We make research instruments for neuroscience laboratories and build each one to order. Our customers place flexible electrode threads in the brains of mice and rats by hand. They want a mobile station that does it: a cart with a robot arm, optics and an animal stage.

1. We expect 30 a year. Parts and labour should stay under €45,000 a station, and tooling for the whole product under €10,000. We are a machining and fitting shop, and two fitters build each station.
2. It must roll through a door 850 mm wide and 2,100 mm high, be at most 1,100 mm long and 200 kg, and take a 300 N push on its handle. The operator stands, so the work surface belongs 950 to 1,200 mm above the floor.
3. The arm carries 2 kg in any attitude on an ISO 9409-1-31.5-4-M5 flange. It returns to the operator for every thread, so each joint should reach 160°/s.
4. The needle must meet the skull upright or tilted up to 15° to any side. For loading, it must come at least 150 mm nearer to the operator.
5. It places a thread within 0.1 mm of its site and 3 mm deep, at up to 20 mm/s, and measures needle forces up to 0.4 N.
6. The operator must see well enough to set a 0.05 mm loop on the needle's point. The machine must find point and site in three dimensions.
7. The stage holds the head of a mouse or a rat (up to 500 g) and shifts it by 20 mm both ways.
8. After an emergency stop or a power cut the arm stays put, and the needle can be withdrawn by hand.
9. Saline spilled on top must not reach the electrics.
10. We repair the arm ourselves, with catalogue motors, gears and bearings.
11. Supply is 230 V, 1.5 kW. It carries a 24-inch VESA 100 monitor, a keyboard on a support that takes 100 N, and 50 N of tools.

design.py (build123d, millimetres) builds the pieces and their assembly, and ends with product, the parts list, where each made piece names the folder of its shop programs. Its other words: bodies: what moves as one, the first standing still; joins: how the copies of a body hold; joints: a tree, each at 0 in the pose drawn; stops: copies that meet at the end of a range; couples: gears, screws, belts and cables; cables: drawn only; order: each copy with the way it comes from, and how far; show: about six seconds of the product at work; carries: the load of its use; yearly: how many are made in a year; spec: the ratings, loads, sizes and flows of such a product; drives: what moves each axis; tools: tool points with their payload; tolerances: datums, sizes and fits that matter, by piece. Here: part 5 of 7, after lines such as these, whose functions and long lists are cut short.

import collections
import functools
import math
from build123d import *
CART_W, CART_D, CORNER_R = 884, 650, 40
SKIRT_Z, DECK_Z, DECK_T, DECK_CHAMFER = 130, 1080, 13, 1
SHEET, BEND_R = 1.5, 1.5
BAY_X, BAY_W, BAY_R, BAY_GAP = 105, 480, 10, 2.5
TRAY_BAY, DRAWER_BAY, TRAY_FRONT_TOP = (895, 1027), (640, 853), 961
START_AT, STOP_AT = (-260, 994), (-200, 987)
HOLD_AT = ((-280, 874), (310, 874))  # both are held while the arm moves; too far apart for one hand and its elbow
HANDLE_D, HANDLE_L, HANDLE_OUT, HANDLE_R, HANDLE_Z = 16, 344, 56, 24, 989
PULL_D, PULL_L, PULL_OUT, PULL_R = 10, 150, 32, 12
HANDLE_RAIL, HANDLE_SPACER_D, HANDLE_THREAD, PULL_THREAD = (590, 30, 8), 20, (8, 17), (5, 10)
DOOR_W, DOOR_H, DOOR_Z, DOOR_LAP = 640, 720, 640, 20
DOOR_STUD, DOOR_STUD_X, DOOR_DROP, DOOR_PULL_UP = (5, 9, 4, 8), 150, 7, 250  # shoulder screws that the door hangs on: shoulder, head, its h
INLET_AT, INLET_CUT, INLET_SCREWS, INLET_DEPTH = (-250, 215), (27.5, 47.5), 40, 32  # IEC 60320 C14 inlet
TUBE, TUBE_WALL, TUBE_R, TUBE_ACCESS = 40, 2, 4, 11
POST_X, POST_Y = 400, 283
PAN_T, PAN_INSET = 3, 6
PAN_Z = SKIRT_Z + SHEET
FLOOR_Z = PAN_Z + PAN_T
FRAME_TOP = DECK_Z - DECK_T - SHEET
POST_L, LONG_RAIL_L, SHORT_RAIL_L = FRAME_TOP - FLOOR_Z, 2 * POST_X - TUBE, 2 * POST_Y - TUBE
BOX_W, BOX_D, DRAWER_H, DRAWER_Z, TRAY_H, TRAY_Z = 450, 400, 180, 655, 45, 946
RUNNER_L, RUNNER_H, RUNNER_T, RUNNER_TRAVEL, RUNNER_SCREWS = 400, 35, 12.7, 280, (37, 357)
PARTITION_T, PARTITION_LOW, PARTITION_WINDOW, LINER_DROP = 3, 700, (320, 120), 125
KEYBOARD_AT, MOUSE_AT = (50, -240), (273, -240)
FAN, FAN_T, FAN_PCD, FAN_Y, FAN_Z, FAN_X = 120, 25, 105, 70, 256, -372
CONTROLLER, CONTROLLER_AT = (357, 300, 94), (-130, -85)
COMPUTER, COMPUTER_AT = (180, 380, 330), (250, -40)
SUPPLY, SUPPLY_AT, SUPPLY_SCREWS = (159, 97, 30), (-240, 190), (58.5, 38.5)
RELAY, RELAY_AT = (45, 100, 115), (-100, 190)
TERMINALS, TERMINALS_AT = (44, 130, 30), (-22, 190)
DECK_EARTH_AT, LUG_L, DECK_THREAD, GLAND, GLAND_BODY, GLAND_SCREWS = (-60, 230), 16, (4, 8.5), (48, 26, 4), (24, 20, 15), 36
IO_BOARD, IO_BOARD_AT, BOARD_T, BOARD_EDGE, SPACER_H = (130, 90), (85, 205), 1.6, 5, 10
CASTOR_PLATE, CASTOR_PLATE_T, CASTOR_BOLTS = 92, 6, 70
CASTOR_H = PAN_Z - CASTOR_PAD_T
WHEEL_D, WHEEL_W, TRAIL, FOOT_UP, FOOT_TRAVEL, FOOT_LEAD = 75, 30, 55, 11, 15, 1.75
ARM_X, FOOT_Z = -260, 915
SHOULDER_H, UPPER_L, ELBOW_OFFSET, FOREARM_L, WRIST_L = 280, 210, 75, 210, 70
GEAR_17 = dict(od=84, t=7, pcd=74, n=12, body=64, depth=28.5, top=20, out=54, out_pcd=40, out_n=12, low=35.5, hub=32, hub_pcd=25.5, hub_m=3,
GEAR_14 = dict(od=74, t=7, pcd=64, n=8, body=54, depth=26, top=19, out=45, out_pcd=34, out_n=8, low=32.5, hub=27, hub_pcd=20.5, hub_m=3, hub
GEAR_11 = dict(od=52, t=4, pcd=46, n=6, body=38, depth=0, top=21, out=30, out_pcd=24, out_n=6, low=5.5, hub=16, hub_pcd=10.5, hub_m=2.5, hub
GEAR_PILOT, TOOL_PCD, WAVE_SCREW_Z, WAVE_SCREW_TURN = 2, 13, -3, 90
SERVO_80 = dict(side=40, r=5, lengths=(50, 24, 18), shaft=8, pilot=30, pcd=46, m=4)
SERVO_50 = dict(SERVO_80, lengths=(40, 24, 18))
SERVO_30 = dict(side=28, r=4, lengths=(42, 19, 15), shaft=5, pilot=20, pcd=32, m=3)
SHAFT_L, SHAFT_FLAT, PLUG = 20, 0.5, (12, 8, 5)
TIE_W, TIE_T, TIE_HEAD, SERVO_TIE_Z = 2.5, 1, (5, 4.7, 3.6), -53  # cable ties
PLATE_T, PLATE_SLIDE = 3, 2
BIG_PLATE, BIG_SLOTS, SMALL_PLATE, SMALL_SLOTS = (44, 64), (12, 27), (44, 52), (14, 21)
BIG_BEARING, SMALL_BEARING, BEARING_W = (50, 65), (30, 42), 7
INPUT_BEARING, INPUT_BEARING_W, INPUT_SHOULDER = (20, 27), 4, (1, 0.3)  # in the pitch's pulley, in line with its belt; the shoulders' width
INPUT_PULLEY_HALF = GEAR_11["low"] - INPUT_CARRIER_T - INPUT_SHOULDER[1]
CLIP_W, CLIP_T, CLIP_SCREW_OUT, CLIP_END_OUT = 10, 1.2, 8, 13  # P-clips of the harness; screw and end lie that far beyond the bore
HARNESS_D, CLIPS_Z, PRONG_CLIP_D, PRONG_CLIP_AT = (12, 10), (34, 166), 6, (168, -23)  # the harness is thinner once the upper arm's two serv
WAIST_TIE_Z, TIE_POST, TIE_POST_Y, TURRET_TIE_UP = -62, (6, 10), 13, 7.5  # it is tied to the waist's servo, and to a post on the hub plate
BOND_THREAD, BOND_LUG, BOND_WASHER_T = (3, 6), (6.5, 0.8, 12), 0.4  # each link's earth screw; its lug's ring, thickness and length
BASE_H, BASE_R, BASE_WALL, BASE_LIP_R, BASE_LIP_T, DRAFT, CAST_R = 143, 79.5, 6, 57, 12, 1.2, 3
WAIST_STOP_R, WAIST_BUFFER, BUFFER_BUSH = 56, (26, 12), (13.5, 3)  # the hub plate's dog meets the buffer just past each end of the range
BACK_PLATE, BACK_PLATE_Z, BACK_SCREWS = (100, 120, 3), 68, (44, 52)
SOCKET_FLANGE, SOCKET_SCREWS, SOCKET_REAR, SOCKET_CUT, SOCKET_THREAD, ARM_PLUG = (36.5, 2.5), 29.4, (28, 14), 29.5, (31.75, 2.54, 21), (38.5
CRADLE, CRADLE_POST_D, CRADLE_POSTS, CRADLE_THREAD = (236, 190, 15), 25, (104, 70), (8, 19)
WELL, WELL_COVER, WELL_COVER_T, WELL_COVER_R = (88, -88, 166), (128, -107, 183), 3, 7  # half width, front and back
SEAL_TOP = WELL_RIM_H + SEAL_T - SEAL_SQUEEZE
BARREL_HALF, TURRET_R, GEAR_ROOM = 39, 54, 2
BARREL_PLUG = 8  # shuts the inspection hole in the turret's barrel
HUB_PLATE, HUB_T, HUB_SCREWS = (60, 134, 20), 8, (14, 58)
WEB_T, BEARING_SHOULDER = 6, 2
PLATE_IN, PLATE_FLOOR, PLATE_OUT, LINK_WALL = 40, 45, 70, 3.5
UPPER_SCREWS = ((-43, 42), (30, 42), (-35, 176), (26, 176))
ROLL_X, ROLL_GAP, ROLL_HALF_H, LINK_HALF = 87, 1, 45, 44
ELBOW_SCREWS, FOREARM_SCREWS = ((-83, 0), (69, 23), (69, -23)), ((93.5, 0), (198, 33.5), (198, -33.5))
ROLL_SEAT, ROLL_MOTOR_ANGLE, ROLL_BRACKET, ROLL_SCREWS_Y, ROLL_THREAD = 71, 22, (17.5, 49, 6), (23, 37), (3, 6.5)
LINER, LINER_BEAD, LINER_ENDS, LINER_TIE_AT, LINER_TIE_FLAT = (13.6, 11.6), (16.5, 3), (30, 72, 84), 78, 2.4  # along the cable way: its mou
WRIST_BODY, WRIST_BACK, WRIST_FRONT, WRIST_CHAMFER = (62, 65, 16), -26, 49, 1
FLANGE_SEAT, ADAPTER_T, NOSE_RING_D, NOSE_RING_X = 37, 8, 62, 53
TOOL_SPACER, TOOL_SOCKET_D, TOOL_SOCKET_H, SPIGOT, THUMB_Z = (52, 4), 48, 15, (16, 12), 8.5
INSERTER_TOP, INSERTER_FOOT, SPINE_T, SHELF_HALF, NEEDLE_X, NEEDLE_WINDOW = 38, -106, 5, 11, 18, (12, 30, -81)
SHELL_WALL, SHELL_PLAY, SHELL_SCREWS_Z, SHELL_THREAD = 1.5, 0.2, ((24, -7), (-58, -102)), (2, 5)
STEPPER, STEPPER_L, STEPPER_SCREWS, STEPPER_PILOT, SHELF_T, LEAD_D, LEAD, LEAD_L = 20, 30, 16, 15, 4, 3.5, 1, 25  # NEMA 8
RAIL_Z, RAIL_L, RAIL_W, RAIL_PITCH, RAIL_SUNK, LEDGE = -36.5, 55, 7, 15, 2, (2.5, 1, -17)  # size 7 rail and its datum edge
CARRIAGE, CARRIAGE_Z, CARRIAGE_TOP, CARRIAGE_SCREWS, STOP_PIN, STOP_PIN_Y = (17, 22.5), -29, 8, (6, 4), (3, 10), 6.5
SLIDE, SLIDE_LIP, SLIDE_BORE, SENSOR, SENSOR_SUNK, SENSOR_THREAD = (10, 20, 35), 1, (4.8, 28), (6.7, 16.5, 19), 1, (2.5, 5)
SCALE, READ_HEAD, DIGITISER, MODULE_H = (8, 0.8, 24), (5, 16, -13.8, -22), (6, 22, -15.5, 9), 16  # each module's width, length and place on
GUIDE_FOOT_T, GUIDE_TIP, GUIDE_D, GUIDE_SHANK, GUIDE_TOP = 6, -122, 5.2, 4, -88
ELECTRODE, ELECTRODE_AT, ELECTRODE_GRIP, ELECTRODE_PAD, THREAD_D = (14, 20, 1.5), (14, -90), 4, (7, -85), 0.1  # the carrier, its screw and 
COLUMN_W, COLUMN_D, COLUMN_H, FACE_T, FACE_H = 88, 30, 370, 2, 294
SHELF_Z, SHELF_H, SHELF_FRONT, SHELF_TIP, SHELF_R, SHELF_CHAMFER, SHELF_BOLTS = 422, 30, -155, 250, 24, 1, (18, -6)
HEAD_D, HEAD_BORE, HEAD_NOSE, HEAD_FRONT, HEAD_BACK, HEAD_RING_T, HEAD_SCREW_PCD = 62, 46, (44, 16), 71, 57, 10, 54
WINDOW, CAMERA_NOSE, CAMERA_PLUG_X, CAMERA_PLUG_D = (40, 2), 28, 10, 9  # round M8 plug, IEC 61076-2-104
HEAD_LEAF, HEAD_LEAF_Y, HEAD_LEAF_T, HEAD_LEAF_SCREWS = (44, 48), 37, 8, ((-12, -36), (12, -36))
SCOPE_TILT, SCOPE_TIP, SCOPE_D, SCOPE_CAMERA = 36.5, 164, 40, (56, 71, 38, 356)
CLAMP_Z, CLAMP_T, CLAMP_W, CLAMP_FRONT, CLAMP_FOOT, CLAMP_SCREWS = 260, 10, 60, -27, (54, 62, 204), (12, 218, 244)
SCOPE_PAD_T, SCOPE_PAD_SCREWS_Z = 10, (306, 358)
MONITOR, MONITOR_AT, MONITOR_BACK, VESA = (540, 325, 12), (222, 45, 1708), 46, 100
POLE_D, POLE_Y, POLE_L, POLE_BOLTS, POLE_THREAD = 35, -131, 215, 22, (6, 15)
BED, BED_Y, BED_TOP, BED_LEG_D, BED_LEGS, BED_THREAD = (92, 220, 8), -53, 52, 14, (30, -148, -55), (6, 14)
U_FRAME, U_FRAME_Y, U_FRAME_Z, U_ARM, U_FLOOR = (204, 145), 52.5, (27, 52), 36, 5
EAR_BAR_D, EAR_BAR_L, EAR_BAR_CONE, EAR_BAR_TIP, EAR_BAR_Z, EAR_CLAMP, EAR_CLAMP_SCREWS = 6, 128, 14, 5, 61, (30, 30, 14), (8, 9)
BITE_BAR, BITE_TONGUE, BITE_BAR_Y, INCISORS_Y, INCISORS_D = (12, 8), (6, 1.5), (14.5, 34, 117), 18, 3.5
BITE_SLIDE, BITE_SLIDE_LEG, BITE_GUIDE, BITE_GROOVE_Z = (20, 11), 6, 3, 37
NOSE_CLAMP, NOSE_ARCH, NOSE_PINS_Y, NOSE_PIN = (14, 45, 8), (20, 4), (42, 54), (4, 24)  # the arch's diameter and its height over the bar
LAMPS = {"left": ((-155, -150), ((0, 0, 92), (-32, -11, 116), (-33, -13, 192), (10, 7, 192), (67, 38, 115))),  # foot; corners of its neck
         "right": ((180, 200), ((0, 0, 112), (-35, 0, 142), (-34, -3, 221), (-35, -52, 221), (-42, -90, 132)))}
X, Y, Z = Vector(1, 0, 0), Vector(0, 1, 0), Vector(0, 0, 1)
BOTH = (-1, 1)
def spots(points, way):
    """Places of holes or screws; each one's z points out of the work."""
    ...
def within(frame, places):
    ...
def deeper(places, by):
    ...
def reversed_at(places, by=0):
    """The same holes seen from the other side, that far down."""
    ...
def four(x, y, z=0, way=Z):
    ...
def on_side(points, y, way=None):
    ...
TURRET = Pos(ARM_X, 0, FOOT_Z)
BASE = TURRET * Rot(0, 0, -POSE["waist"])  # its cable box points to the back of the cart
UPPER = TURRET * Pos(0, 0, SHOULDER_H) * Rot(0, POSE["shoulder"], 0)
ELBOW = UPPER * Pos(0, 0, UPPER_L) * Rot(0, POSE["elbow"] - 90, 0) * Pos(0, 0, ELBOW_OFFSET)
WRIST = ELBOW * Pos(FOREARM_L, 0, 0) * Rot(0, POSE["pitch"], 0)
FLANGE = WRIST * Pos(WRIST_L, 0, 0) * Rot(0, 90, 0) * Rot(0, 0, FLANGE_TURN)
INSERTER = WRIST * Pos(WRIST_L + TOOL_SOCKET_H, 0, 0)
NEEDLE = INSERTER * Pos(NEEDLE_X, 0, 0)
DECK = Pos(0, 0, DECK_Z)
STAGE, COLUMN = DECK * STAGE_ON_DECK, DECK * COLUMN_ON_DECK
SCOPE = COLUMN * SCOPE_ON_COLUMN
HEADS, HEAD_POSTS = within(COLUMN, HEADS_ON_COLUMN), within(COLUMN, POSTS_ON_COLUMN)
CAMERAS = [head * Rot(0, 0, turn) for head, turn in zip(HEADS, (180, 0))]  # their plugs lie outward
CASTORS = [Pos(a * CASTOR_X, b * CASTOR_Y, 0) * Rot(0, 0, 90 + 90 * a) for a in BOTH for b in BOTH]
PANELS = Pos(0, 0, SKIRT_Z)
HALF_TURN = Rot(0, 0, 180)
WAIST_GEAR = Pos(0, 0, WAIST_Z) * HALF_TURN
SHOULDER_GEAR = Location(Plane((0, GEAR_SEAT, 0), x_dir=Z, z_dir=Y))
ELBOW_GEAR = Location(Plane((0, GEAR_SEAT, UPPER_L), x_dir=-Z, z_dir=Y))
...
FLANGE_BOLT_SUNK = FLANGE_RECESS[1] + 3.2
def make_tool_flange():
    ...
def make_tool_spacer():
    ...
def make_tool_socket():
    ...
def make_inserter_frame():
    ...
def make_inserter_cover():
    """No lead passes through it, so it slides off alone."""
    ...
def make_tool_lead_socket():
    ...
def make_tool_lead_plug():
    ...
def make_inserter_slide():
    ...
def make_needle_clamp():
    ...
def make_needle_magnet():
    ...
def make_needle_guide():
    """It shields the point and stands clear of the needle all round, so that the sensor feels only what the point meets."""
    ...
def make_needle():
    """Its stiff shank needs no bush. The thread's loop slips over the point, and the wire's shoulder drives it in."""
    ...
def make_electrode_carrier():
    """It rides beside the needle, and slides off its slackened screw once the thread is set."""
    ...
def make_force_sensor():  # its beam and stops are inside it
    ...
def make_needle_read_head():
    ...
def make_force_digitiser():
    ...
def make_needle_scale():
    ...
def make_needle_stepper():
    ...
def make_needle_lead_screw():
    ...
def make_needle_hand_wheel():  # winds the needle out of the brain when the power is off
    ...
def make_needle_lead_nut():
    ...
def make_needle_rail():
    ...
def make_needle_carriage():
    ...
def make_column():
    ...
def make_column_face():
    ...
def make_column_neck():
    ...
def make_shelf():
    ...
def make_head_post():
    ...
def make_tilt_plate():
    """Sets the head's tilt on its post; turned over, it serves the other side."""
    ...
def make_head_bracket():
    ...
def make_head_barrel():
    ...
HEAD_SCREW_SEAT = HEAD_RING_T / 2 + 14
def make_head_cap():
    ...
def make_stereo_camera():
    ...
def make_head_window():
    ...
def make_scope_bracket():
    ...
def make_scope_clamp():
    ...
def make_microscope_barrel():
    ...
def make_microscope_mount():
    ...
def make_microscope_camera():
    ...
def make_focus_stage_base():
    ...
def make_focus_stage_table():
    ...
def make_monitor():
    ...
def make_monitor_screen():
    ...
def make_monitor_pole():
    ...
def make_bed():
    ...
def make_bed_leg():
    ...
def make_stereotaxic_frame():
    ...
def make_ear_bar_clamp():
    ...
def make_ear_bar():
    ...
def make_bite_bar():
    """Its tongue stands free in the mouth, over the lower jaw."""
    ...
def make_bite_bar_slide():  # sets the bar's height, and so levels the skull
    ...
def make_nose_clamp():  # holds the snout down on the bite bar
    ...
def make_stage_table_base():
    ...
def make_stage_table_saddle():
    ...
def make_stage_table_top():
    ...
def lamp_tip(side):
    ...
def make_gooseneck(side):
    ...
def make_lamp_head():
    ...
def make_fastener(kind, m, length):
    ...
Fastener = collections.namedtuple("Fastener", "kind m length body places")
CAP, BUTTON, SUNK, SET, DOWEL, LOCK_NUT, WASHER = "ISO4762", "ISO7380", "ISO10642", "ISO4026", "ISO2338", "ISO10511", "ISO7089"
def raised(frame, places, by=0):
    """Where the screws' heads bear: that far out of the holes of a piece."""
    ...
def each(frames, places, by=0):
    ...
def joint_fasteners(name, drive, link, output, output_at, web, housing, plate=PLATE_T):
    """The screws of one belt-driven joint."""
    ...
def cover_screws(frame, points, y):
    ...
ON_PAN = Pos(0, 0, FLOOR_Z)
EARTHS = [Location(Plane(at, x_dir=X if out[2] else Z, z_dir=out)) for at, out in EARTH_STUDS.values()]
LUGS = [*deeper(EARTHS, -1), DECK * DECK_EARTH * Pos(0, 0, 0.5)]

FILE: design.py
BOND_PLACES = [link * p for link, p in zip((BASE * BACK, TURRET, UPPER, ELBOW, ELBOW, WRIST), BONDS.values())]
SMALL_MOTORS = [ELBOW * J4.motor_at, ELBOW * J5.motor_at, WRIST * FLANGE_MOTOR]
CLIP_BODIES, CLIP_PLACES = ("upper arm", "upper arm", "forearm"), within(UPPER, CLIP_HOLES) + within(ELBOW, PRONG_CLIP_HOLE)
WAVE_TURN = Rot(0, 0, WAVE_SCREW_TURN)
REAR = PANELS * HALF_TURN
DOOR = Location(Plane((0, CART_D / 2, DOOR_Z), x_dir=X, z_dir=Y))
INLET = Location(Plane((INLET_AT[0], CART_D / 2, INLET_AT[1]), x_dir=X, z_dir=Y))
START = Location(Plane((START_AT[0], -CART_D / 2, START_AT[1]), x_dir=X, z_dir=-Y))
HOLDS = [Location(Plane((x, -CART_D / 2, z), x_dir=X, z_dir=-Y)) for x, z in HOLD_AT]
STOP = Location(Plane((CART_W / 2, *STOP_AT), x_dir=Y, z_dir=X))
TOOL_BOARD, BACKUP_BOARD, CELL_SPACER_H = ON_PAN * Pos(*IO_BOARD_AT), BASE * BACK * CELL_BOARD_ON_BACK, 5
LAMP_PLACES = {side: DECK * Pos(*at) for side, (at, _) in LAMPS.items()}
BEARINGS = [UPPER * Pos(0, BARREL_HALF, z) * Rot(90, 0, 0) for z in (0, UPPER_L)] + [WRIST * Pos(0, WRIST_BODY[0] / 2, 0) * Rot(90, 0, 0), ELBOW * J5.belt_at * Pos(0, 0, INPUT_PULLEY_HALF - INPUT_BEARING_W)]

FASTENERS = {
    "Castor screw": Fastener(SUNK, 8, 16, "cart", each(CASTORS, reversed_at(CASTOR_HOLES, -CASTOR_H), CASTOR_PLATE_T)),
    "Panel nut": Fastener("CLINCH", 4, 2, "cart", raised(Pos(0, 0, PAN_Z), PAN_NUTS)),
    "Panel screw": Fastener(BUTTON, 4, 8, "cart", raised(PANELS, LIP_SCREWS)),
    "Deck bolt": Fastener(CAP, 5, 12, "cart", raised(DECK, DECK_BOLTS, TUBE_WALL + SHEET)),
    "Handle washer": Fastener(WASHER, 8, 1.6, "cart", raised(PANELS, reversed_at(HANDLE_ENDS), SHEET + HANDLE_SPACER_L + HANDLE_RAIL[2])),
    "Handle screw": Fastener(CAP, 8, 35, "cart", raised(PANELS, reversed_at(HANDLE_ENDS), SHEET + HANDLE_SPACER_L + HANDLE_RAIL[2] + 1.6)),

    "Door nut": Fastener("CLINCH", 4, 2, "cart", raised(REAR, DOOR_NUTS)),
    "Door screw": Fastener(BUTTON, 4, 6, "cart", raised(DOOR, spots([(x, y, SHEET) for x, y in DOOR_SCREWS], Z))),
    "Door stud": Fastener("shoulder", 4, 6, "cart", raised(REAR, DOOR_STUD_HOLES)),
    "Door stud nut": Fastener(LOCK_NUT, 4, 5, "cart", raised(REAR, reversed_at(DOOR_STUD_HOLES), SHEET)),
    "Door pull screw": Fastener(CAP, 5, 10, "cart", raised(DOOR, DOOR_PULL_HOLES)),
    "Inlet nut": Fastener("CLINCH", 3, 1.5, "cart", raised(REAR, INLET_NUTS)),
    "Inlet screw": Fastener(SUNK, 3, 8, "cart", raised(INLET, spots([(s * INLET_SCREWS / 2, 0, 3) for s in BOTH], Z))),
    "Case stud": Fastener("STUD", 4, 12, "cart", raised(Pos(0, 0, PAN_Z), PAN_STUDS)),
    "Case nut": Fastener(LOCK_NUT, 4, 5, "cart", raised(ON_PAN, PAN_STUDS[:-2], 2) + raised(FAN_BRACKET, FAN_FEET)),
    "Supply screw": Fastener(CAP, 3, 5, "cart", raised(ON_PAN * Pos(*SUPPLY_AT), SUPPLY_HOLES, PAN_T)),  # the supply lets a screw enter only 2
    "Earth stud": Fastener("weld stud", 4, 12, "cart", EARTHS),
    "Earth washer": Fastener("washer", 4, 0.5, "cart", [*deeper(EARTHS, -2), DECK * DECK_EARTH]),
    "Earth nut": Fastener(LOCK_NUT, 4, 5, "cart", deeper(EARTHS, -2.5)),
    "Earth screw": Fastener(CAP, 4, 8, "cart", deeper(LUGS[-1:], -1)),
    "Link earth washer": Fastener("washer", 3, BOND_WASHER_T, tuple(BONDS), BOND_PLACES),
    "Link earth screw": Fastener(CAP, *BOND_THREAD, tuple(BONDS), deeper(BOND_PLACES, -BOND_WASHER_T - BOND_LUG[1])),
    "Fan nut": Fastener("CLINCH", 4, 2, "cart", raised(FAN_BRACKET, FAN_NUTS)),
    "Fan screw": Fastener(BUTTON, 4, 30, "cart", each(within(FAN_BRACKET, FANS), FAN_HOLES, FAN_T)),
    "Tool board spacer": Fastener("spacer", 3, SPACER_H, "cart", raised(TOOL_BOARD, BOARD_HOLES)),
    "Tool board screw": Fastener(CAP, 3, 16, "cart", raised(TOOL_BOARD, BOARD_HOLES, SPACER_H + BOARD_T)),
    "Runner screw": Fastener(BUTTON, 4, 8, "cart", each(RUNNERS, RUNNER_HOLES, PARTITION_T)),
    "Drawer screw": Fastener(BUTTON, 4, 6, "drawer", each(RUNNERS[:2], reversed_at(RUNNER_HOLES), RUNNER_T + SHEET)),
    "Tray screw": Fastener(BUTTON, 4, 6, "tray", each(RUNNERS[2:], reversed_at(RUNNER_HOLES), RUNNER_T + SHEET)),
    "Pull screw": Fastener(CAP, 5, 12, "drawer", raised(DRAWER, on_side([(s * PULL_L / 2, PULL_Z - DRAWER_Z) for s in BOTH], SHEET))),
    "Well cover screw": Fastener(BUTTON, 4, 12, "cart", raised(DECK * Pos(ARM_X, 0), WELL_HOLES, SEAL_TOP + WELL_COVER_T)),
    "Cradle top screw": Fastener(SUNK, 8, 30, "cart", raised(DECK * Pos(ARM_X, 0), CRADLE_HOLES)),
    "Cradle bolt": Fastener(CAP, 8, 30, "cart", raised(TURRET, reversed_at(CRADLE_HOLES), CRADLE[2])),
    "Belt guard screw": Fastener(BUTTON, 4, 8, "cart", raised(TURRET, BELT_GUARD_HOLES, SHEET)),
    "Foot pin": Fastener(DOWEL, 6, 20, "cart", raised(BASE, FOOT_PIN_HOLES, -12)),
    "Foot washer": Fastener(WASHER, 8, 1.6, "cart", raised(BASE, FOOT_HOLES)),
    "Foot bolt": Fastener(CAP, 8, 30, "cart", raised(BASE, FOOT_HOLES, 1.6)),
    "Connector plate screw": Fastener(BUTTON, 4, 8, "cart", raised(BASE * BACK, four(*BACK_SCREWS), BACK_PLATE[2])),
    "Socket screw": Fastener(BUTTON, 3, 5, "cart", raised(BASE * BACK, SOCKET_HOLES, SOCKET_FLANGE[1])),
    "Backup board spacer": Fastener("spacer", 3, CELL_SPACER_H, "cart", raised(BACKUP_BOARD, CELL_BOARD_HOLES)),
    "Backup board screw": Fastener(CAP, 3, 10, "cart", raised(BACKUP_BOARD, CELL_BOARD_HOLES, CELL_SPACER_H + BOARD_T)),
    "Carrier pin": Fastener(DOWEL, 5, 16, "cart", raised(BASE, CARRIER_PINS, -10)),
    "Carrier bolt": Fastener(CAP, 5, 20, "cart", raised(BASE, CARRIER_BOLTS, BASE_LIP_T)),
    **joint_fasteners("Waist", J1, "cart", "turret", BASE * WAIST_GEAR, HUB_T - GEAR_PILOT, 16),
    "Pillar screw": Fastener(SUNK, 4, 20, "cart", raised(BASE, WAIST_MOTOR_HOLES)),
    "Waist tension screw": Fastener(CAP, 4, 10, "cart", raised(BASE * J1.motor_at, four(*BIG_SLOTS, 0, -Z))),
    "Waist stop screw": Fastener(CAP, 8, 14, "cart", raised(BASE, WAIST_STOP, BUFFER_BUSH[1])),
    "Hub pin": Fastener(DOWEL, 5, 16, "turret", raised(TURRET, HUB_PINS, -HUB_T)),
    "Hub bolt": Fastener(CAP, 5, 16, "turret", raised(TURRET, HUB_BOLTS, HUB_T)),
    "Tie post": Fastener("spacer", 3, TIE_POST[1], "turret", raised(TURRET, TIE_POST_HOLE)),
    "Tie post screw": Fastener(CAP, 3, 14, "turret", raised(TURRET, TIE_POST_HOLE, TIE_POST[1])),
    "Barrel plug": Fastener(SET, BARREL_PLUG, 6, "turret", raised(TURRET, BARREL_PLUG_HOLE)),
    **joint_fasteners("Shoulder", J2, "upper arm", "turret", TURRET * SHOULDER_OUTPUT, WEB_T, 16),
    "Shoulder tension screw": Fastener(CAP, 4, 10, "upper arm", raised(UPPER * J2.motor_at, four(*BIG_SLOTS), PLATE_T)),
    **joint_fasteners("Elbow", J3, "upper arm", "elbow", ELBOW * ELBOW_OUTPUT, WEB_T, 20),
    "Elbow tension screw": Fastener(CAP, 4, 10, "upper arm", raised(UPPER * J3.motor_at, four(*BIG_SLOTS), PLATE_T)),
    "Bridge pin": Fastener(DOWEL, 4, 12, "upper arm", raised(UPPER, BRIDGE_PINS, -7.5)),
    "Bridge screw": Fastener(CAP, 4, 12, "upper arm", raised(UPPER, BRIDGE_BOLTS, PLATE_FLOOR - PLATE_IN)),
    "Clip washer": Fastener(WASHER, 4, 0.8, CLIP_BODIES, deeper(CLIP_PLACES, -2 * CLIP_T)),
    "Clip screw": Fastener(BUTTON, 4, 8, CLIP_BODIES, deeper(CLIP_PLACES, -2 * CLIP_T - 0.8)),
    "Upper arm cover screw": Fastener(CAP, 4, 10, "upper arm", cover_screws(UPPER, UPPER_SCREWS, PLATE_OUT)),
    **joint_fasteners("Roll", J4, "elbow", "forearm", ELBOW * ROLL_GEAR, ROLL_WEB, 12, ROLL_BRACKET[2]),
    "Roll tension screw": Fastener(CAP, 3, 8, "elbow", raised(ELBOW, ROLL_SCREWS, ROLL_SCREW_SEAT - ROLL_BRACKET_TOP)),
    "Elbow cover screw": Fastener(CAP, 4, 10, "elbow", cover_screws(ELBOW, ELBOW_SCREWS, LINK_HALF)),
    **joint_fasteners("Pitch", J5, "forearm", "wrist", WRIST * PITCH_OUTPUT, PITCH_WEB, 10),
    "Pitch tension screw": Fastener(CAP, 3, 8, "forearm", raised(ELBOW * J5.motor_at, four(*SMALL_SLOTS), PLATE_T)),
    "Trunnion screw": Fastener(CAP, 3, 8, "forearm", raised(ELBOW * TRUNNION, flange_holes(GEAR_11), GEAR_11["t"])),
    "Throat screw": Fastener("TAPPING", 2.9, 9.5, "forearm", raised(ELBOW, THROAT_HOLES)),
    "User connector screw": Fastener(CAP, 3, 10, "forearm", raised(ELBOW, USER_PORT_HOLES, 5)),
    "Forearm cover screw": Fastener(CAP, 4, 10, "forearm", cover_screws(ELBOW, FOREARM_SCREWS, LINK_HALF)),
    "Flange motor screw": Fastener(CAP, 3, 10, "wrist", raised(WRIST * FLANGE_MOTOR, motor_holes(SERVO_30), ADAPTER_T - 4)),
    "Wave generator screw": Fastener(SET, 3, 5, "flange rotor", raised(WRIST * FLANGE_GEAR * WAVE_TURN, WAVE_SCREW, 5 + (SERVO_30["shaft"] - GEAR_11["hub"]) / 2 - SHAFT_FLAT)),
    "Nose screw": Fastener(CAP, 3, 30, "wrist", raised(WRIST * FLANGE_GEAR, flange_holes(GEAR_11), GEAR_11["t"] + NOSE_RING_H)),
    "Wrist cap screw": Fastener(CAP, 3, 12, "wrist", raised(WRIST, CAP_SCREWS, 6)),
    "Flange screw": Fastener(CAP, 3, 8, "flange", raised(FLANGE, FLANGE_BOLTS, -FLANGE_BOLT_SUNK)),
    "Tool pin": Fastener(DOWEL, 5, 16, "flange", raised(FLANGE, TOOL_PIN, -5)),
    "Tool bolt": Fastener(CAP, 5, 16, "flange", raised(FLANGE, TOOL_BOLTS, TOOL_SOCKET_H - 5.5)),
    "Clocking pin": Fastener(DOWEL, 4, 12, "flange", raised(FLANGE, CLOCK_PIN, -7.5)),
    "Tool thumb screw": Fastener("cone thumb", 4, 20, "flange", raised(FLANGE, THUMB, 20 + THUMB_POINT - TOOL_SOCKET_D / 2)),
    "Stepper screw": Fastener(CAP, 2, 6, "flange", raised(NEEDLE, STEPPER_HOLES, SHELF_T)),
    "Rail screw": Fastener(BUTTON, 3, 6, "flange", raised(INSERTER, RAIL_HOLES, -RAIL_SUNK)),
    "Needle stop pin": Fastener(DOWEL, *STOP_PIN, "flange", raised(INSERTER, STOP_PIN_HOLE)),
    "Module screw": Fastener(CAP, 2, 20, "flange", raised(INSERTER, MODULE_HOLES[0] + MODULE_HOLES[1], MODULE_H)),
    "Sensor screw": Fastener(CAP, SENSOR_THREAD[0], 10, "needle", raised(NEEDLE, centre(SLIDE_TOP - SLIDE_BORE[1]))),
    "Inserter cover screw": Fastener(CAP, 2, 6, "flange", raised(INSERTER, SHELL_HOLES, SHELL_WALL)),
    "Carriage screw": Fastener(CAP, 2, 8, "needle", raised(INSERTER, CARRIAGE_HOLES, SLIDE[0] - 4.5)),
    "Electrode screw": Fastener("thumb", 3, 6, "flange", raised(INSERTER, ELECTRODE_SCREW, ELECTRODE[2])),
    "Guide screw": Fastener(SET, 3, 6, "flange", raised(INSERTER, GUIDE_SCREW, 6 + GUIDE_SHANK / 2 - NEEDLE_X)),
    "Gland screw": Fastener(CAP, 4, 10, "cart", raised(DECK * COLUMN_WAY, GLAND_HOLES, GLAND[2])),
    "Column screw": Fastener(SUNK, 8, 30, "cart", raised(COLUMN, COLUMN_FEET, DECK_T)),
    "Column face screw": Fastener(BUTTON, 3, 6, "cart", raised(COLUMN, FACE_HOLES, FACE_T)),
    "Neck bolt": Fastener(CAP, 6, 25, "cart", raised(COLUMN, NECK_BOLTS, COLUMN_H + NECK_GRIP)),
    "Shelf bolt": Fastener(CAP, 8, 30, "cart", raised(COLUMN, SHELF_HOLES, SHELF_Z + SHELF_H - SHELF_SUNK)),
    "Head post bolt": Fastener(CAP, 8, 30, "cart", deeper(HEAD_POSTS, SHELF_SUNK - SHELF_H)),
    "Shelf pin": Fastener(DOWEL, 4, 16, "cart", raised(COLUMN, SHELF_PINS, SHELF_Z - 8)),
    "Head post pin": Fastener(DOWEL, 3, 12, "cart", each(HEAD_POSTS, POST_PINS, -6)),
    "Pole bolt": Fastener(CAP, POLE_THREAD[0], 30, "cart", raised(POLE, POLE_HOLES, SHELF_H - SHELF_SUNK)),
    "Tilt plate screw": Fastener(CAP, 4, 16, "cart", each(HEAD_POSTS, reversed_at(POST_HOLES), 10)),
    "Head bracket screw": Fastener(CAP, 4, 16, "cart", each(HEADS, LEAF_HOLES, HEAD_LEAF_T)),
    "Head screw": Fastener(CAP, 3, 30, "cart", each(HEADS, HEAD_HOLES, HEAD_SCREW_SEAT)),
    "Camera lock screw": Fastener(SET, 4, 16, "cart", each(HEADS, HEAD_LOCK, 16 + (CAMERA_NOSE - HEAD_D) / 2)),
    "Scope bracket screw": Fastener(CAP, 5, 12, "cart", raised(COLUMN, SCOPE_PAD_HOLES, SCOPE_PAD_T - 4)),
    "Focus stage screw": Fastener(CAP, 5, 16, "cart", raised(SCOPE, FOCUS_HOLES, SCOPE_PAD_T)),
    "Scope clamp screw": Fastener(CAP, 4, 10, "focus", raised(SCOPE, CLAMP_HOLES, 4)),
    "Scope lock screw": Fastener(SET, 4, 10, "focus", raised(SCOPE, SCOPE_LOCK, 10 + (SCOPE_D - CLAMP_W) / 2)),
    "Monitor screw": Fastener(CAP, 4, 10, "cart", raised(Pos(MONITOR_AT), VESA_HOLES, 3)),
    "Bed leg bolt": Fastener(CAP, 6, 25, "cart", raised(STAGE, reversed_at(LEG_PLACES), DECK_T)),
    "Bed screw": Fastener(SUNK, 6, 20, "cart", raised(STAGE, LEG_PLACES, BED_TOP)),
    "Bite bar screw": Fastener("thumb", 4, 16, "bite slide", raised(STAGE, BITE_HOLE, BITE_BAR[1])),
    "Bite slide screw": Fastener("thumb", 4, 16, "stage", raised(STAGE, BITE_LOCK, BITE_SLIDE_LEG)),
    "Nose clamp pin": Fastener(DOWEL, *NOSE_PIN, "nose clamp", raised(STAGE, NOSE_PINS, NOSE_CLAMP[2] - NOSE_PIN[1])),
    "Nose clamp screw": Fastener("thumb", 3, 6, "bite bar", raised(STAGE, NOSE_LOCK, 6 + (NOSE_PIN[0] - BITE_BAR[0]) / 2)),
    "Stage table bolt": Fastener(CAP, 6, 20, "cart", raised(STAGE, reversed_at(TABLE_HOLES), DECK_T)),
    "Stereotaxic frame screw": Fastener(CAP, 4, 12, "stage", raised(STAGE, TABLE_HOLES, U_FRAME_Z[0] + U_FLOOR)),
    "Ear clamp screw": Fastener(CAP, 3, 16, "stage", each(within(STAGE, EAR_CLAMPS), EAR_CLAMP_HOLES, EAR_CLAMP[2] - 4)),
    "Ear bar thumb screw": Fastener("thumb", 3, 16, "stage", each(within(STAGE, EAR_CLAMPS), EAR_LOCK, 16 + (EAR_BAR_D - EAR_CLAMP[1]) / 2)),
    "Lamp washer": Fastener("washer", 10, 1, "cart", each(LAMP_PLACES.values(), centre(0, -Z), DECK_T)),
    "Lamp nut": Fastener("ISO4035", 10, 5, "cart", each(LAMP_PLACES.values(), centre(0, -Z), DECK_T + 1)),
}


def fitted(name):
    f = FASTENERS[name]
    return [p * make_fastener(f.kind, f.m, f.length) for p in f.places]


if __name__ == "__main__":
    post, castor_pad, partition, cradle_post, bed_leg = make_post(), make_castor_pad(), make_partition(), make_cradle_post(), make_bed_leg()
    long_bottom_rail, short_bottom_rail, long_top_rail, short_top_rail = make_long_bottom_rail(), make_short_bottom_rail(), make_long_top_rail(), make_short_top_rail()
    castor_plate, castor_body, castor_foot, castor_thumb_wheel, castor_wheel = make_castor_plate(), make_castor_body(), make_castor_foot(), make_castor_thumb_wheel(), make_castor_wheel()
    cabinet_rail, drawer_rail, fan, button_nut, well_cover = make_runner_cabinet_rail(), make_runner_drawer_rail(), make_fan(), make_button_nut(), make_well_cover()
    size_17, size_14, size_11 = [[make(g) for make in (make_reducer_housing, make_reducer_output, make_reducer_input)] for g in (GEAR_17, GEAR_14, GEAR_11)]
    servo_80, servo_50, servo_30 = [[make(m) for make in (make_servo_stator, make_servo_rotor, make_servo_brake, make_servo_encoder)] for m in (SERVO_80, SERVO_50, SERVO_30)]
    small_pinion, large_pulley = make_pinion(J4), make_large_pulley()
    large_motor_plate, motor_pillar, forearm_cover = make_large_motor_plate(), make_motor_pillar(), make_forearm_cover()
    handle_spacer, earth_lug = make_handle_spacer(), make_earth_lug()
    hold_button_body, hold_button_cap = make_hold_button_body(), make_hold_button_cap()
    outer_ring, inner_ring = make_bearing_ring(BIG_BEARING, True), make_bearing_ring(BIG_BEARING, False)
    head_post, tilt_plate, head_bracket, head_barrel, head_cap = make_head_post(), make_tilt_plate(), make_head_bracket(), make_head_barrel(), make_head_cap()

    stereo_camera, head_window, ear_bar_clamp, ear_bar, lamp_head = make_stereo_camera(), make_head_window(), make_ear_bar_clamp(), make_ear_bar(), make_lamp_head()
    drawer_pull, arm_socket, arm_plug, servo_plug, servo_tie, link_earth_lug = make_drawer_pull(), make_arm_socket(), make_arm_plug(), make_servo_plug(), make_servo_tie(), make_link_earth_lug()

    assembly = Compound(children=[
        Pos(0, 0, PAN_Z) * make_floor_pan(),  # Floor pan-1
        *[p * Pos(0, 0, CASTOR_H) * castor_pad for p in CASTORS],  # Castor pad
        *[p * Rot(0, 90, 0) * post for p in four(POST_X, POST_Y, FLOOR_Z + POST_L / 2)],  # Post
        *[Pos(0, s * POST_Y, FLOOR_Z + TUBE / 2) * long_bottom_rail for s in BOTH],  # Long bottom rail
        *[Pos(s * POST_X, 0, FLOOR_Z + TUBE / 2) * Rot(0, 0, 90) * short_bottom_rail for s in BOTH],  # Short bottom rail
        *[Rot(0, 0, turn) * Pos(0, -POST_Y, FRAME_TOP - TUBE / 2) * long_top_rail for turn in (0, 180)],  # Long top rail
        *[Pos(s * POST_X, 0, FRAME_TOP - TUBE / 2) * Rot(0, 0, 90) * short_top_rail for s in BOTH],  # Short top rail
        *[Pos(BAY_X + s * (BOX_W / 2 + RUNNER_T + PARTITION_T / 2), 0, 0) * partition for s in BOTH],  # Partition
        Pos(BAY_X, 0, 0) * make_bay_liner(),  # Bay liner-1
        *[p * castor_plate for p in CASTORS],  # Castor plate
        *[p * castor_body for p in CASTORS],  # Castor body
        *[p * castor_foot for p in CASTORS],  # Castor foot
        *[p * castor_thumb_wheel for p in CASTORS],  # Castor thumb wheel
        *[p * Pos(-TRAIL, 0, WHEEL_D / 2) * Rot(90, 0, 0) * castor_wheel for p in CASTORS],  # Castor wheel
        PANELS * make_left_panel(),  # Left panel-1
        PANELS * HALF_TURN * make_right_panel(),  # Right panel-1
        PANELS * make_front_panel(),  # Front panel-1
        REAR * make_rear_panel(),  # Rear panel-1
        DOOR * make_service_door(),  # Service door-1
        Pos(-CART_W / 2, 0, HANDLE_Z) * Rot(0, 0, -90) * make_push_handle(),  # Push handle-1
        Location(Plane((-POST_X - TUBE / 2, 0, HANDLE_Z), x_dir=Y, z_dir=-X)) * make_handle_rail(),  # Handle rail-1
        *[PANELS * p * handle_spacer for p in reversed_at(HANDLE_ENDS, SHEET)],  # Handle spacer
        DECK * make_deck(),  # Deck-1
        DECK * Pos(ARM_X, 0) * make_well_rim(),  # Well rim-1
        DECK * Pos(ARM_X, 0, SEAL_TOP) * make_well_seal(),  # Well seal-1
        *[DECK * Pos(ARM_X, 0, SEAL_TOP + WELL_COVER_T / 2) * Rot(0, turn, 0) * well_cover for turn in (0, 180)],  # Well cover
        TURRET * make_cradle_plate(),  # Cradle plate-1
        TURRET * make_belt_guard(),  # Belt guard-1
        *[TURRET * p * cradle_post for p in CRADLE_HOLES],  # Cradle post
        *[p * cabinet_rail for p in RUNNERS],  # Runner cabinet rail
        *[p * drawer_rail for p in RUNNERS],  # Runner drawer rail
        DRAWER * make_drawer(),  # Drawer-1
        Pos(BAY_X, BOX_FRONT, PULL_Z) * make_drawer_front(),  # Drawer front-1
        Pos(BAY_X, -CART_D / 2, PULL_Z) * drawer_pull,  # Drawer pull-1
        Pos(0, CART_D / 2 + SHEET, DOOR_Z + DOOR_PULL_UP) * HALF_TURN * drawer_pull,  # Drawer pull-2
        TRAY * make_keyboard_tray(),  # Keyboard tray-1
        Pos(BAY_X, BOX_FRONT, (TRAY_BAY[0] + BAY_GAP + TRAY_FRONT_TOP) / 2) * make_tray_front(),  # Tray front-1
        Pos(*KEYBOARD_AT, TRAY_Z) * make_keyboard(),  # Keyboard-1
        Pos(*MOUSE_AT, TRAY_Z) * make_mouse(),  # Mouse-1
        ON_PAN * Pos(*CONTROLLER_AT) * make_arm_controller(),  # Arm controller-1
        ON_PAN * Pos(*COMPUTER_AT) * make_computer(),  # Computer-1
        ON_PAN * Pos(*SUPPLY_AT) * make_power_supply(),  # Power supply-1
        ON_PAN * Pos(*RELAY_AT) * make_safety_relay(),  # Safety relay-1
        ON_PAN * Pos(*TERMINALS_AT) * make_terminal_block(),  # Terminal block-1
        *[p * earth_lug for p in LUGS],  # Earth lug
        *[p * link_earth_lug for p in deeper(BOND_PLACES, -BOND_WASHER_T)],  # Link earth lug
        DECK * COLUMN_WAY * make_column_gland(),  # Column gland-1
        TOOL_BOARD * Pos(0, 0, SPACER_H) * make_tool_board(),  # Tool board-1
        FAN_BRACKET * make_fan_bracket(),  # Fan bracket-1
        *[FAN_BRACKET * p * fan for p in FANS],  # Fan
        INLET * make_mains_inlet(),  # Mains inlet-1
        START * make_start_button_body(),  # Start button body-1
        START * make_start_button_cap(),  # Start button cap-1
        START * make_start_button_flap(),  # Start button flap-1
        *[p * hold_button_body for p in HOLDS],  # Hold button body
        *[p * hold_button_cap for p in HOLDS],  # Hold button cap
        STOP * make_stop_button_body(),  # Stop button body-1
        STOP * make_stop_button_head(),  # Stop button head-1
        STOP * make_stop_guard(),  # Stop guard-1
        *[p * Pos(0, 0, -SHEET) * button_nut for p in (START, STOP, *HOLDS)],  # Button nut
        BASE * make_base(),  # Base-1
        BASE * BACK * make_connector_plate(),  # Connector plate-1
        BASE * BACK * ARM_SOCKETS[0] * arm_socket,  # Arm socket-1
        BASE * BACK * ARM_SOCKETS[0] * arm_plug,  # Arm plug-1
        BASE * BACK * ARM_SOCKETS[1] * arm_socket,  # Signal socket-1
        BASE * BACK * ARM_SOCKETS[1] * arm_plug,  # Signal plug-1
        BACKUP_BOARD * Pos(0, 0, CELL_SPACER_H) * make_encoder_backup_board(),  # Encoder backup board-1
        BASE * make_waist_carrier(),  # Waist carrier-1
        BASE * WAIST_STOP[0] * make_waist_buffer(),  # Waist buffer-1
        BASE * WAIST_STOP[0] * make_waist_buffer_bush(),  # Waist buffer bush-1
        *[BASE * J1.motor_at * p * motor_pillar for p in four(*BIG_SLOTS, PLATE_T)],  # Motor pillar
        BASE * WAIST_GEAR * Pos(0, 0, GEAR_17["top"]) * make_waist_cable_guide(),  # Waist cable guide-1
        BASE * J1.motor_at * Pos(0, 0, WAIST_TIE_Z) * Rot(0, 0, -90) * make_waist_tie(),  # Waist tie-1
        TURRET * make_hub_plate(),  # Hub plate-1
        TURRET * TIE_POST_HOLE[0] * Pos(0, 0, TURRET_TIE_UP) * make_turret_tie(),  # Turret tie-1
        TURRET * make_turret(),  # Turret-1
        UPPER * make_upper_arm_drive_half(),  # Upper arm drive half-1
        UPPER * make_upper_arm_cable_half(),  # Upper arm cable half-1
        UPPER * ELBOW_SPACER * make_elbow_reducer_spacer(),  # Elbow reducer spacer-1
        UPPER * CLIPS[0] * make_harness_clip(HARNESS_D[0]),  # Harness clip-1
        UPPER * CLIPS[1] * make_harness_clip(HARNESS_D[1]),  # Elbow loop clip-1
        UPPER * make_upper_arm_drive_cover(),  # Upper arm drive cover-1
        UPPER * make_upper_arm_cable_cover(),  # Upper arm cable cover-1
        ELBOW * make_elbow(),  # Elbow-1
        ELBOW * CABLE_WAY * make_elbow_cable_liner(),  # Elbow cable liner-1
        ELBOW * CABLE_WAY * Pos(0, 0, -LINER_TIE_AT) * make_liner_tie(),  # Liner tie-1
        ELBOW * make_roll_motor_bracket(),  # Roll motor bracket-1
        ELBOW * make_elbow_near_cover(),  # Elbow near cover-1
        ELBOW * make_elbow_far_cover(),  # Elbow far cover-1
        ELBOW * ROLL_GEAR * Pos(0, 0, GEAR_14["top"]) * make_roll_cable_guide(),  # Roll cable guide-1
        ELBOW * make_forearm(),  # Forearm-1
        *[ELBOW * Rot(turn, 0, 0) * forearm_cover for turn in (180, 0)],  # Forearm cover
        ELBOW * PRONG_CLIP * make_harness_clip(PRONG_CLIP_D),  # Prong clip-1
        ELBOW * make_throat_cover(),  # Throat cover-1
        ELBOW * make_user_connector(),  # User connector-1
        ELBOW * TRUNNION * make_wrist_trunnion(),  # Wrist trunnion-1
        WRIST * make_wrist(),  # Wrist-1
        WRIST * make_wrist_cap(),  # Wrist cap-1
        WRIST * FLANGE_MOTOR * make_flange_motor_adapter(),  # Flange motor adapter-1
        WRIST * FLANGE_GEAR * Pos(0, 0, GEAR_11["t"]) * make_nose_ring(),  # Nose ring-1
        FLANGE * make_tool_flange(),  # Tool flange-1
        BASE * WAIST_GEAR * size_17[0],  # Waist reducer housing-1
        BASE * WAIST_GEAR * size_17[1],  # Waist reducer output-1
        BASE * J1.input_at * size_17[2],  # Waist wave generator-1
        UPPER * SHOULDER_GEAR * size_17[0],  # Shoulder reducer housing-1
        TURRET * SHOULDER_OUTPUT * size_17[1],  # Shoulder reducer output-1
        UPPER * J2.input_at * size_17[2],  # Shoulder wave generator-1
        UPPER * ELBOW_GEAR * size_17[0],  # Elbow reducer housing-1
        ELBOW * ELBOW_OUTPUT * size_17[1],  # Elbow reducer output-1
        UPPER * J3.input_at * size_17[2],  # Elbow wave generator-1
        ELBOW * ROLL_GEAR * size_14[0],  # Roll reducer housing-1
        ELBOW * ROLL_GEAR * size_14[1],  # Roll reducer output-1
        ELBOW * J4.input_at * size_14[2],  # Roll wave generator-1
        *[p * size_11[0] for p in (ELBOW * PITCH_HOUSING, WRIST * FLANGE_GEAR)],  # Wrist reducer housing
        *[p * size_11[1] for p in (WRIST * PITCH_OUTPUT, FLANGE * Pos(0, 0, FLANGE_SEAT - WRIST_L))],  # Wrist reducer output
        *[p * size_11[2] for p in (ELBOW * J5.input_at, WRIST * FLANGE_GEAR * WAVE_TURN)],  # Wrist wave generator
        *[j.link * j.motor_at * servo_80[0] for j in (J1, J2)],  # Large servo stator
        *[j.link * j.rotor_at * servo_80[1] for j in (J1, J2)],  # Large servo rotor
        *[j.link * j.motor_at * servo_80[2] for j in (J1, J2)],  # Large servo brake
        *[j.link * j.motor_at * servo_80[3] for j in (J1, J2)],  # Large servo encoder
        UPPER * J3.motor_at * servo_50[0],  # Middle servo stator-1
        UPPER * J3.rotor_at * servo_50[1],  # Middle servo rotor-1
        UPPER * J3.motor_at * servo_50[2],  # Middle servo brake-1
        UPPER * J3.motor_at * servo_50[3],  # Middle servo encoder-1
        *[p * servo_30[0] for p in SMALL_MOTORS],  # Small servo stator
        *[p * servo_30[1] for p in (ELBOW * J4.rotor_at, ELBOW * J5.rotor_at, WRIST * FLANGE_MOTOR * WAVE_TURN * HALF_TURN)],  # Small servo rotor
        *[p * servo_30[2] for p in SMALL_MOTORS],  # Small servo brake
        *[p * servo_30[3] for p in SMALL_MOTORS],  # Small servo encoder
        *[p * servo_plug for p in SMALL_MOTORS],  # Servo plug
        *[p * Pos(0, 0, SERVO_TIE_Z) * Rot(0, turn, 0) * servo_tie for p, turn in zip(SMALL_MOTORS, (0, 180, 0))],  # Servo tie
        *[j.link * j.motor_at * large_motor_plate for j in (J1, J2, J3)],  # Large motor plate
        ELBOW * J5.motor_at * make_small_motor_plate(),  # Small motor plate-1
        BASE * J1.pinion_at * make_pinion(J1),  # Large pinion-1
        UPPER * J2.pinion_at * make_pinion(J2),  # Middle pinion-1
        UPPER * J3.pinion_at * make_pinion(J3),  # Elbow pinion-1
        *[j.link * j.pinion_at * small_pinion for j in (J4, J5)],  # Small pinion
        *[j.link * j.pulley_at * large_pulley for j in (J1, J2, J3)],  # Large pulley
        ELBOW * J4.pulley_at * make_middle_pulley(),  # Middle pulley-1
        ELBOW * J5.pulley_at * make_small_pulley(),  # Small pulley-1
        ELBOW * J5.pulley_at * make_pitch_input_shaft(),  # Pitch input shaft-1
        ELBOW * PITCH_HOUSING * make_pitch_input_carrier(),  # Pitch input carrier-1
        BASE * J1.belt_at * make_belt(J1),  # Waist belt-1
        UPPER * J2.belt_at * make_belt(J2),  # Shoulder belt-1
        UPPER * J3.belt_at * make_belt(J3),  # Elbow belt-1
        ELBOW * J4.belt_at * make_belt(J4),  # Roll belt-1
        ELBOW * J5.belt_at * make_belt(J5),  # Pitch belt-1
        *[p * outer_ring for p in BEARINGS[:2]],  # Arm bearing outer ring
        *[p * inner_ring for p in BEARINGS[:2]],  # Arm bearing inner ring
        BEARINGS[2] * make_bearing_ring(SMALL_BEARING, True),  # Wrist bearing outer ring-1
        BEARINGS[2] * make_bearing_ring(SMALL_BEARING, False),  # Wrist bearing inner ring-1
        BEARINGS[3] * make_bearing_ring(INPUT_BEARING, True, INPUT_BEARING_W),  # Input bearing outer ring-1
        BEARINGS[3] * make_bearing_ring(INPUT_BEARING, False, INPUT_BEARING_W),  # Input bearing inner ring-1
        FLANGE * make_tool_spacer(),  # Tool spacer-1
        FLANGE * make_tool_socket(),  # Tool socket-1
        INSERTER * make_inserter_frame(),  # Inserter frame-1
        INSERTER * make_inserter_cover(),  # Inserter cover-1
        INSERTER * TOOL_PORT * make_tool_lead_socket(),  # Tool lead socket-1
        INSERTER * TOOL_PORT * make_tool_lead_plug(),  # Tool lead plug-1
        INSERTER * make_needle_rail(),  # Needle rail-1
        INSERTER * make_needle_carriage(),  # Needle carriage-1
        NEEDLE * make_needle_stepper(),  # Needle stepper-1
        NEEDLE * make_needle_lead_screw(),  # Needle lead screw-1
        NEEDLE * make_needle_hand_wheel(),  # Needle hand wheel-1
        NEEDLE * make_needle_lead_nut(),  # Needle lead nut-1
        NEEDLE * make_inserter_slide(),  # Inserter slide-1
        NEEDLE * make_force_sensor(),  # Force sensor-1
        INSERTER * make_force_digitiser(),  # Force digitiser-1
        INSERTER * make_needle_read_head(),  # Needle read head-1
        NEEDLE * make_needle_scale(),  # Needle scale-1
        NEEDLE * Pos(0, 0, CLAMP_TOP) * make_needle_clamp(),  # Needle clamp-1
        NEEDLE * Pos(0, 0, HUB_TOP) * make_needle_magnet(),  # Needle magnet-1
        NEEDLE * make_needle(),  # Needle-1
        NEEDLE * make_needle_guide(),  # Needle guide-1
        INSERTER * make_electrode_carrier(),  # Electrode carrier-1
        COLUMN * make_column(),  # Column-1
        COLUMN * make_column_face(),  # Column face-1
        COLUMN * Pos(0, 0, COLUMN_H) * make_column_neck(),  # Column neck-1
        COLUMN * Pos(0, 0, SHELF_Z) * make_shelf(),  # Shelf-1
        *[p * head_post for p in HEAD_POSTS],  # Head post
        *[p * Pos(0, HEAD_LEAF_Y + 1.5 * HEAD_LEAF_T, 0) * Rot(0, 0, turn) * tilt_plate for p, turn in zip(HEADS, (180, 0))],  # Tilt plate
        *[p * head_bracket for p in HEADS],  # Head bracket
        *[p * head_barrel for p in HEADS],  # Head barrel
        *[p * head_cap for p in CAMERAS],  # Head cap
        *[p * stereo_camera for p in CAMERAS],  # Stereo camera
        *[p * head_window for p in HEADS],  # Head window
        COLUMN * make_scope_bracket(),  # Scope bracket-1
        SCOPE * make_focus_stage_base(),  # Focus stage base-1
        SCOPE * make_focus_stage_table(),  # Focus stage table-1
        SCOPE * make_scope_clamp(),  # Scope clamp-1
        SCOPE * make_microscope_barrel(),  # Microscope barrel-1
        SCOPE * make_microscope_mount(),  # Microscope mount-1
        SCOPE * make_microscope_camera(),  # Microscope camera-1
        POLE * make_monitor_pole(),  # Monitor pole-1
        Pos(MONITOR_AT) * make_monitor(),  # Monitor-1
        Pos(MONITOR_AT) * make_monitor_screen(),  # Monitor screen-1
        STAGE * make_bed(),  # Bed-1
        *[STAGE * p * bed_leg for p in LEG_PLACES],  # Bed leg
        STAGE * make_bite_bar(),  # Bite bar-1
        STAGE * make_bite_bar_slide(),  # Bite bar slide-1
        STAGE * make_nose_clamp(),  # Nose clamp-1
        STAGE * make_stage_table_base(),  # Stage table base-1
        STAGE * make_stage_table_saddle(),  # Stage table saddle-1
        STAGE * make_stage_table_top(),  # Stage table top-1
        STAGE * make_stereotaxic_frame(),  # Stereotaxic frame-1
        *[STAGE * p * ear_bar_clamp for p in EAR_CLAMPS],  # Ear bar clamp
        *[STAGE * Pos(s * EAR_BAR_TIP, 0, EAR_BAR_Z) * Rot(0, s * 90, 0) * ear_bar for s in BOTH],  # Ear bar
        LAMP_PLACES["left"] * make_gooseneck("left"),  # Left gooseneck-1
        LAMP_PLACES["left"] * lamp_tip("left") * lamp_head,  # Left lamp head-1
        LAMP_PLACES["right"] * make_gooseneck("right"),  # Right gooseneck-1
        LAMP_PLACES["right"] * lamp_tip("right") * lamp_head,  # Right lamp head-1
        *fitted("Castor screw"),  # Castor screw
        *fitted("Panel nut"),  # Panel nut
        *fitted("Panel screw"),  # Panel screw
        *fitted("Deck bolt"),  # Deck bolt
        *fitted("Handle washer"),  # Handle washer
        *fitted("Handle screw"),  # Handle screw
        *fitted("Door nut"),  # Door nut
        *fitted("Door screw"),  # Door screw
        *fitted("Door stud"),  # Door stud
        *fitted("Door stud nut"),  # Door stud nut
        *fitted("Door pull screw"),  # Door pull screw
        *fitted("Inlet nut"),  # Inlet nut
        *fitted("Inlet screw"),  # Inlet screw
        *fitted("Case stud"),  # Case stud
        *fitted("Case nut"),  # Case nut
        *fitted("Supply screw"),  # Supply screw
        *fitted("Earth stud"),  # Earth stud
        *fitted("Earth washer"),  # Earth washer
        *fitted("Earth nut"),  # Earth nut
        *fitted("Earth screw"),  # Earth screw
        *fitted("Link earth washer"),  # Link earth washer
        *fitted("Link earth screw"),  # Link earth screw
        *fitted("Fan nut"),  # Fan nut
        *fitted("Fan screw"),  # Fan screw
        *fitted("Tool board spacer"),  # Tool board spacer
        *fitted("Tool board screw"),  # Tool board screw
        *fitted("Runner screw"),  # Runner screw
        *fitted("Drawer screw"),  # Drawer screw
        *fitted("Tray screw"),  # Tray screw
        *fitted("Pull screw"),  # Pull screw
        *fitted("Well cover screw"),  # Well cover screw
        *fitted("Cradle top screw"),  # Cradle top screw
        *fitted("Cradle bolt"),  # Cradle bolt
        *fitted("Belt guard screw"),  # Belt guard screw
        *fitted("Foot pin"),  # Foot pin
        *fitted("Foot washer"),  # Foot washer
        *fitted("Foot bolt"),  # Foot bolt
        *fitted("Connector plate screw"),  # Connector plate screw
        *fitted("Socket screw"),  # Socket screw
        *fitted("Backup board spacer"),  # Backup board spacer
        *fitted("Backup board screw"),  # Backup board screw
        *fitted("Carrier pin"),  # Carrier pin
        *fitted("Carrier bolt"),  # Carrier bolt
        *fitted("Waist housing screw"),  # Waist housing screw
        *fitted("Waist output screw"),  # Waist output screw
        *fitted("Waist pulley screw"),  # Waist pulley screw
        *fitted("Waist motor screw"),  # Waist motor screw
        *fitted("Waist pinion screw"),  # Waist pinion screw
        *fitted("Pillar screw"),  # Pillar screw
        *fitted("Waist tension screw"),  # Waist tension screw
        *fitted("Waist stop screw"),  # Waist stop screw
        *fitted("Hub pin"),  # Hub pin
        *fitted("Hub bolt"),  # Hub bolt
        *fitted("Tie post"),  # Tie post
        *fitted("Tie post screw"),  # Tie post screw
        *fitted("Barrel plug"),  # Barrel plug
        *fitted("Shoulder housing screw"),  # Shoulder housing screw
        *fitted("Shoulder output screw"),  # Shoulder output screw
        *fitted("Shoulder pulley screw"),  # Shoulder pulley screw
        *fitted("Shoulder motor screw"),  # Shoulder motor screw
        *fitted("Shoulder pinion screw"),  # Shoulder pinion screw
        *fitted("Shoulder tension screw"),  # Shoulder tension screw
        *fitted("Elbow housing screw"),  # Elbow housing screw
        *fitted("Elbow output screw"),  # Elbow output screw
        *fitted("Elbow pulley screw"),  # Elbow pulley screw
        *fitted("Elbow motor screw"),  # Elbow motor screw
        *fitted("Elbow pinion screw"),  # Elbow pinion screw
        *fitted("Elbow tension screw"),  # Elbow tension screw
        *fitted("Bridge pin"),  # Bridge pin
        *fitted("Bridge screw"),  # Bridge screw
        *fitted("Clip washer"),  # Clip washer
        *fitted("Clip screw"),  # Clip screw
        *fitted("Upper arm cover screw"),  # Upper arm cover screw
        *fitted("Roll housing screw"),  # Roll housing screw
        *fitted("Roll output screw"),  # Roll output screw
        *fitted("Roll pulley screw"),  # Roll pulley screw
        *fitted("Roll motor screw"),  # Roll motor screw
        *fitted("Roll pinion screw"),  # Roll pinion screw
        *fitted("Roll tension screw"),  # Roll tension screw
        *fitted("Elbow cover screw"),  # Elbow cover screw
        *fitted("Pitch housing screw"),  # Pitch housing screw
        *fitted("Pitch output screw"),  # Pitch output screw
        *fitted("Pitch pulley screw"),  # Pitch pulley screw
        *fitted("Pitch motor screw"),  # Pitch motor screw
        *fitted("Pitch pinion screw"),  # Pitch pinion screw
        *fitted("Pitch tension screw"),  # Pitch tension screw
        *fitted("Trunnion screw"),  # Trunnion screw
        *fitted("Throat screw"),  # Throat screw
        *fitted("User connector screw"),  # User connector screw
        *fitted("Forearm cover screw"),  # Forearm cover screw
        *fitted("Flange motor screw"),  # Flange motor screw
        *fitted("Wave generator screw"),  # Wave generator screw
        *fitted("Nose screw"),  # Nose screw
        *fitted("Wrist cap screw"),  # Wrist cap screw
        *fitted("Flange screw"),  # Flange screw
        *fitted("Tool pin"),  # Tool pin
        *fitted("Tool bolt"),  # Tool bolt
        *fitted("Clocking pin"),  # Clocking pin
        *fitted("Tool thumb screw"),  # Tool thumb screw
        *fitted("Stepper screw"),  # Stepper screw
        *fitted("Rail screw"),  # Rail screw
        *fitted("Needle stop pin"),  # Needle stop pin
        *fitted("Module screw"),  # Module screw
        *fitted("Sensor screw"),  # Sensor screw
        *fitted("Inserter cover screw"),  # Inserter cover screw
        *fitted("Carriage screw"),  # Carriage screw
        *fitted("Electrode screw"),  # Electrode screw
        *fitted("Guide screw"),  # Guide screw
        *fitted("Gland screw"),  # Gland screw
        *fitted("Column screw"),  # Column screw
        *fitted("Column face screw"),  # Column face screw
        *fitted("Neck bolt"),  # Neck bolt
        *fitted("Shelf bolt"),  # Shelf bolt
        *fitted("Head post bolt"),  # Head post bolt
        *fitted("Shelf pin"),  # Shelf pin
        *fitted("Head post pin"),  # Head post pin
        *fitted("Pole bolt"),  # Pole bolt
        *fitted("Tilt plate screw"),  # Tilt plate screw
        *fitted("Head bracket screw"),  # Head bracket screw
        *fitted("Head screw"),  # Head screw
        *fitted("Camera lock screw"),  # Camera lock screw
        *fitted("Scope bracket screw"),  # Scope bracket screw
        *fitted("Focus stage screw"),  # Focus stage screw
        *fitted("Scope clamp screw"),  # Scope clamp screw
        *fitted("Scope lock screw"),  # Scope lock screw
        *fitted("Monitor screw"),  # Monitor screw
        *fitted("Bed leg bolt"),  # Bed leg bolt
        *fitted("Bed screw"),  # Bed screw
        *fitted("Bite bar screw"),  # Bite bar screw
        *fitted("Bite slide screw"),  # Bite slide screw
        *fitted("Nose clamp pin"),  # Nose clamp pin
        *fitted("Nose clamp screw"),  # Nose clamp screw
        *fitted("Stage table bolt"),  # Stage table bolt

        *fitted("Stereotaxic frame screw"),  # Stereotaxic frame screw
        *fitted("Ear clamp screw"),  # Ear clamp screw
        *fitted("Ear bar thumb screw"),  # Ear bar thumb screw
        *fitted("Lamp washer"),  # Lamp washer
        *fitted("Lamp nut"),  # Lamp nut
    ])


# ======== The product ========
STEEL, SHEET_STEEL, ALLOY, CAST_ALLOY, STAINLESS = "mild steel S235", "steel DC01", "aluminium 6061-T6", "aluminium A356", "stainless steel 304"
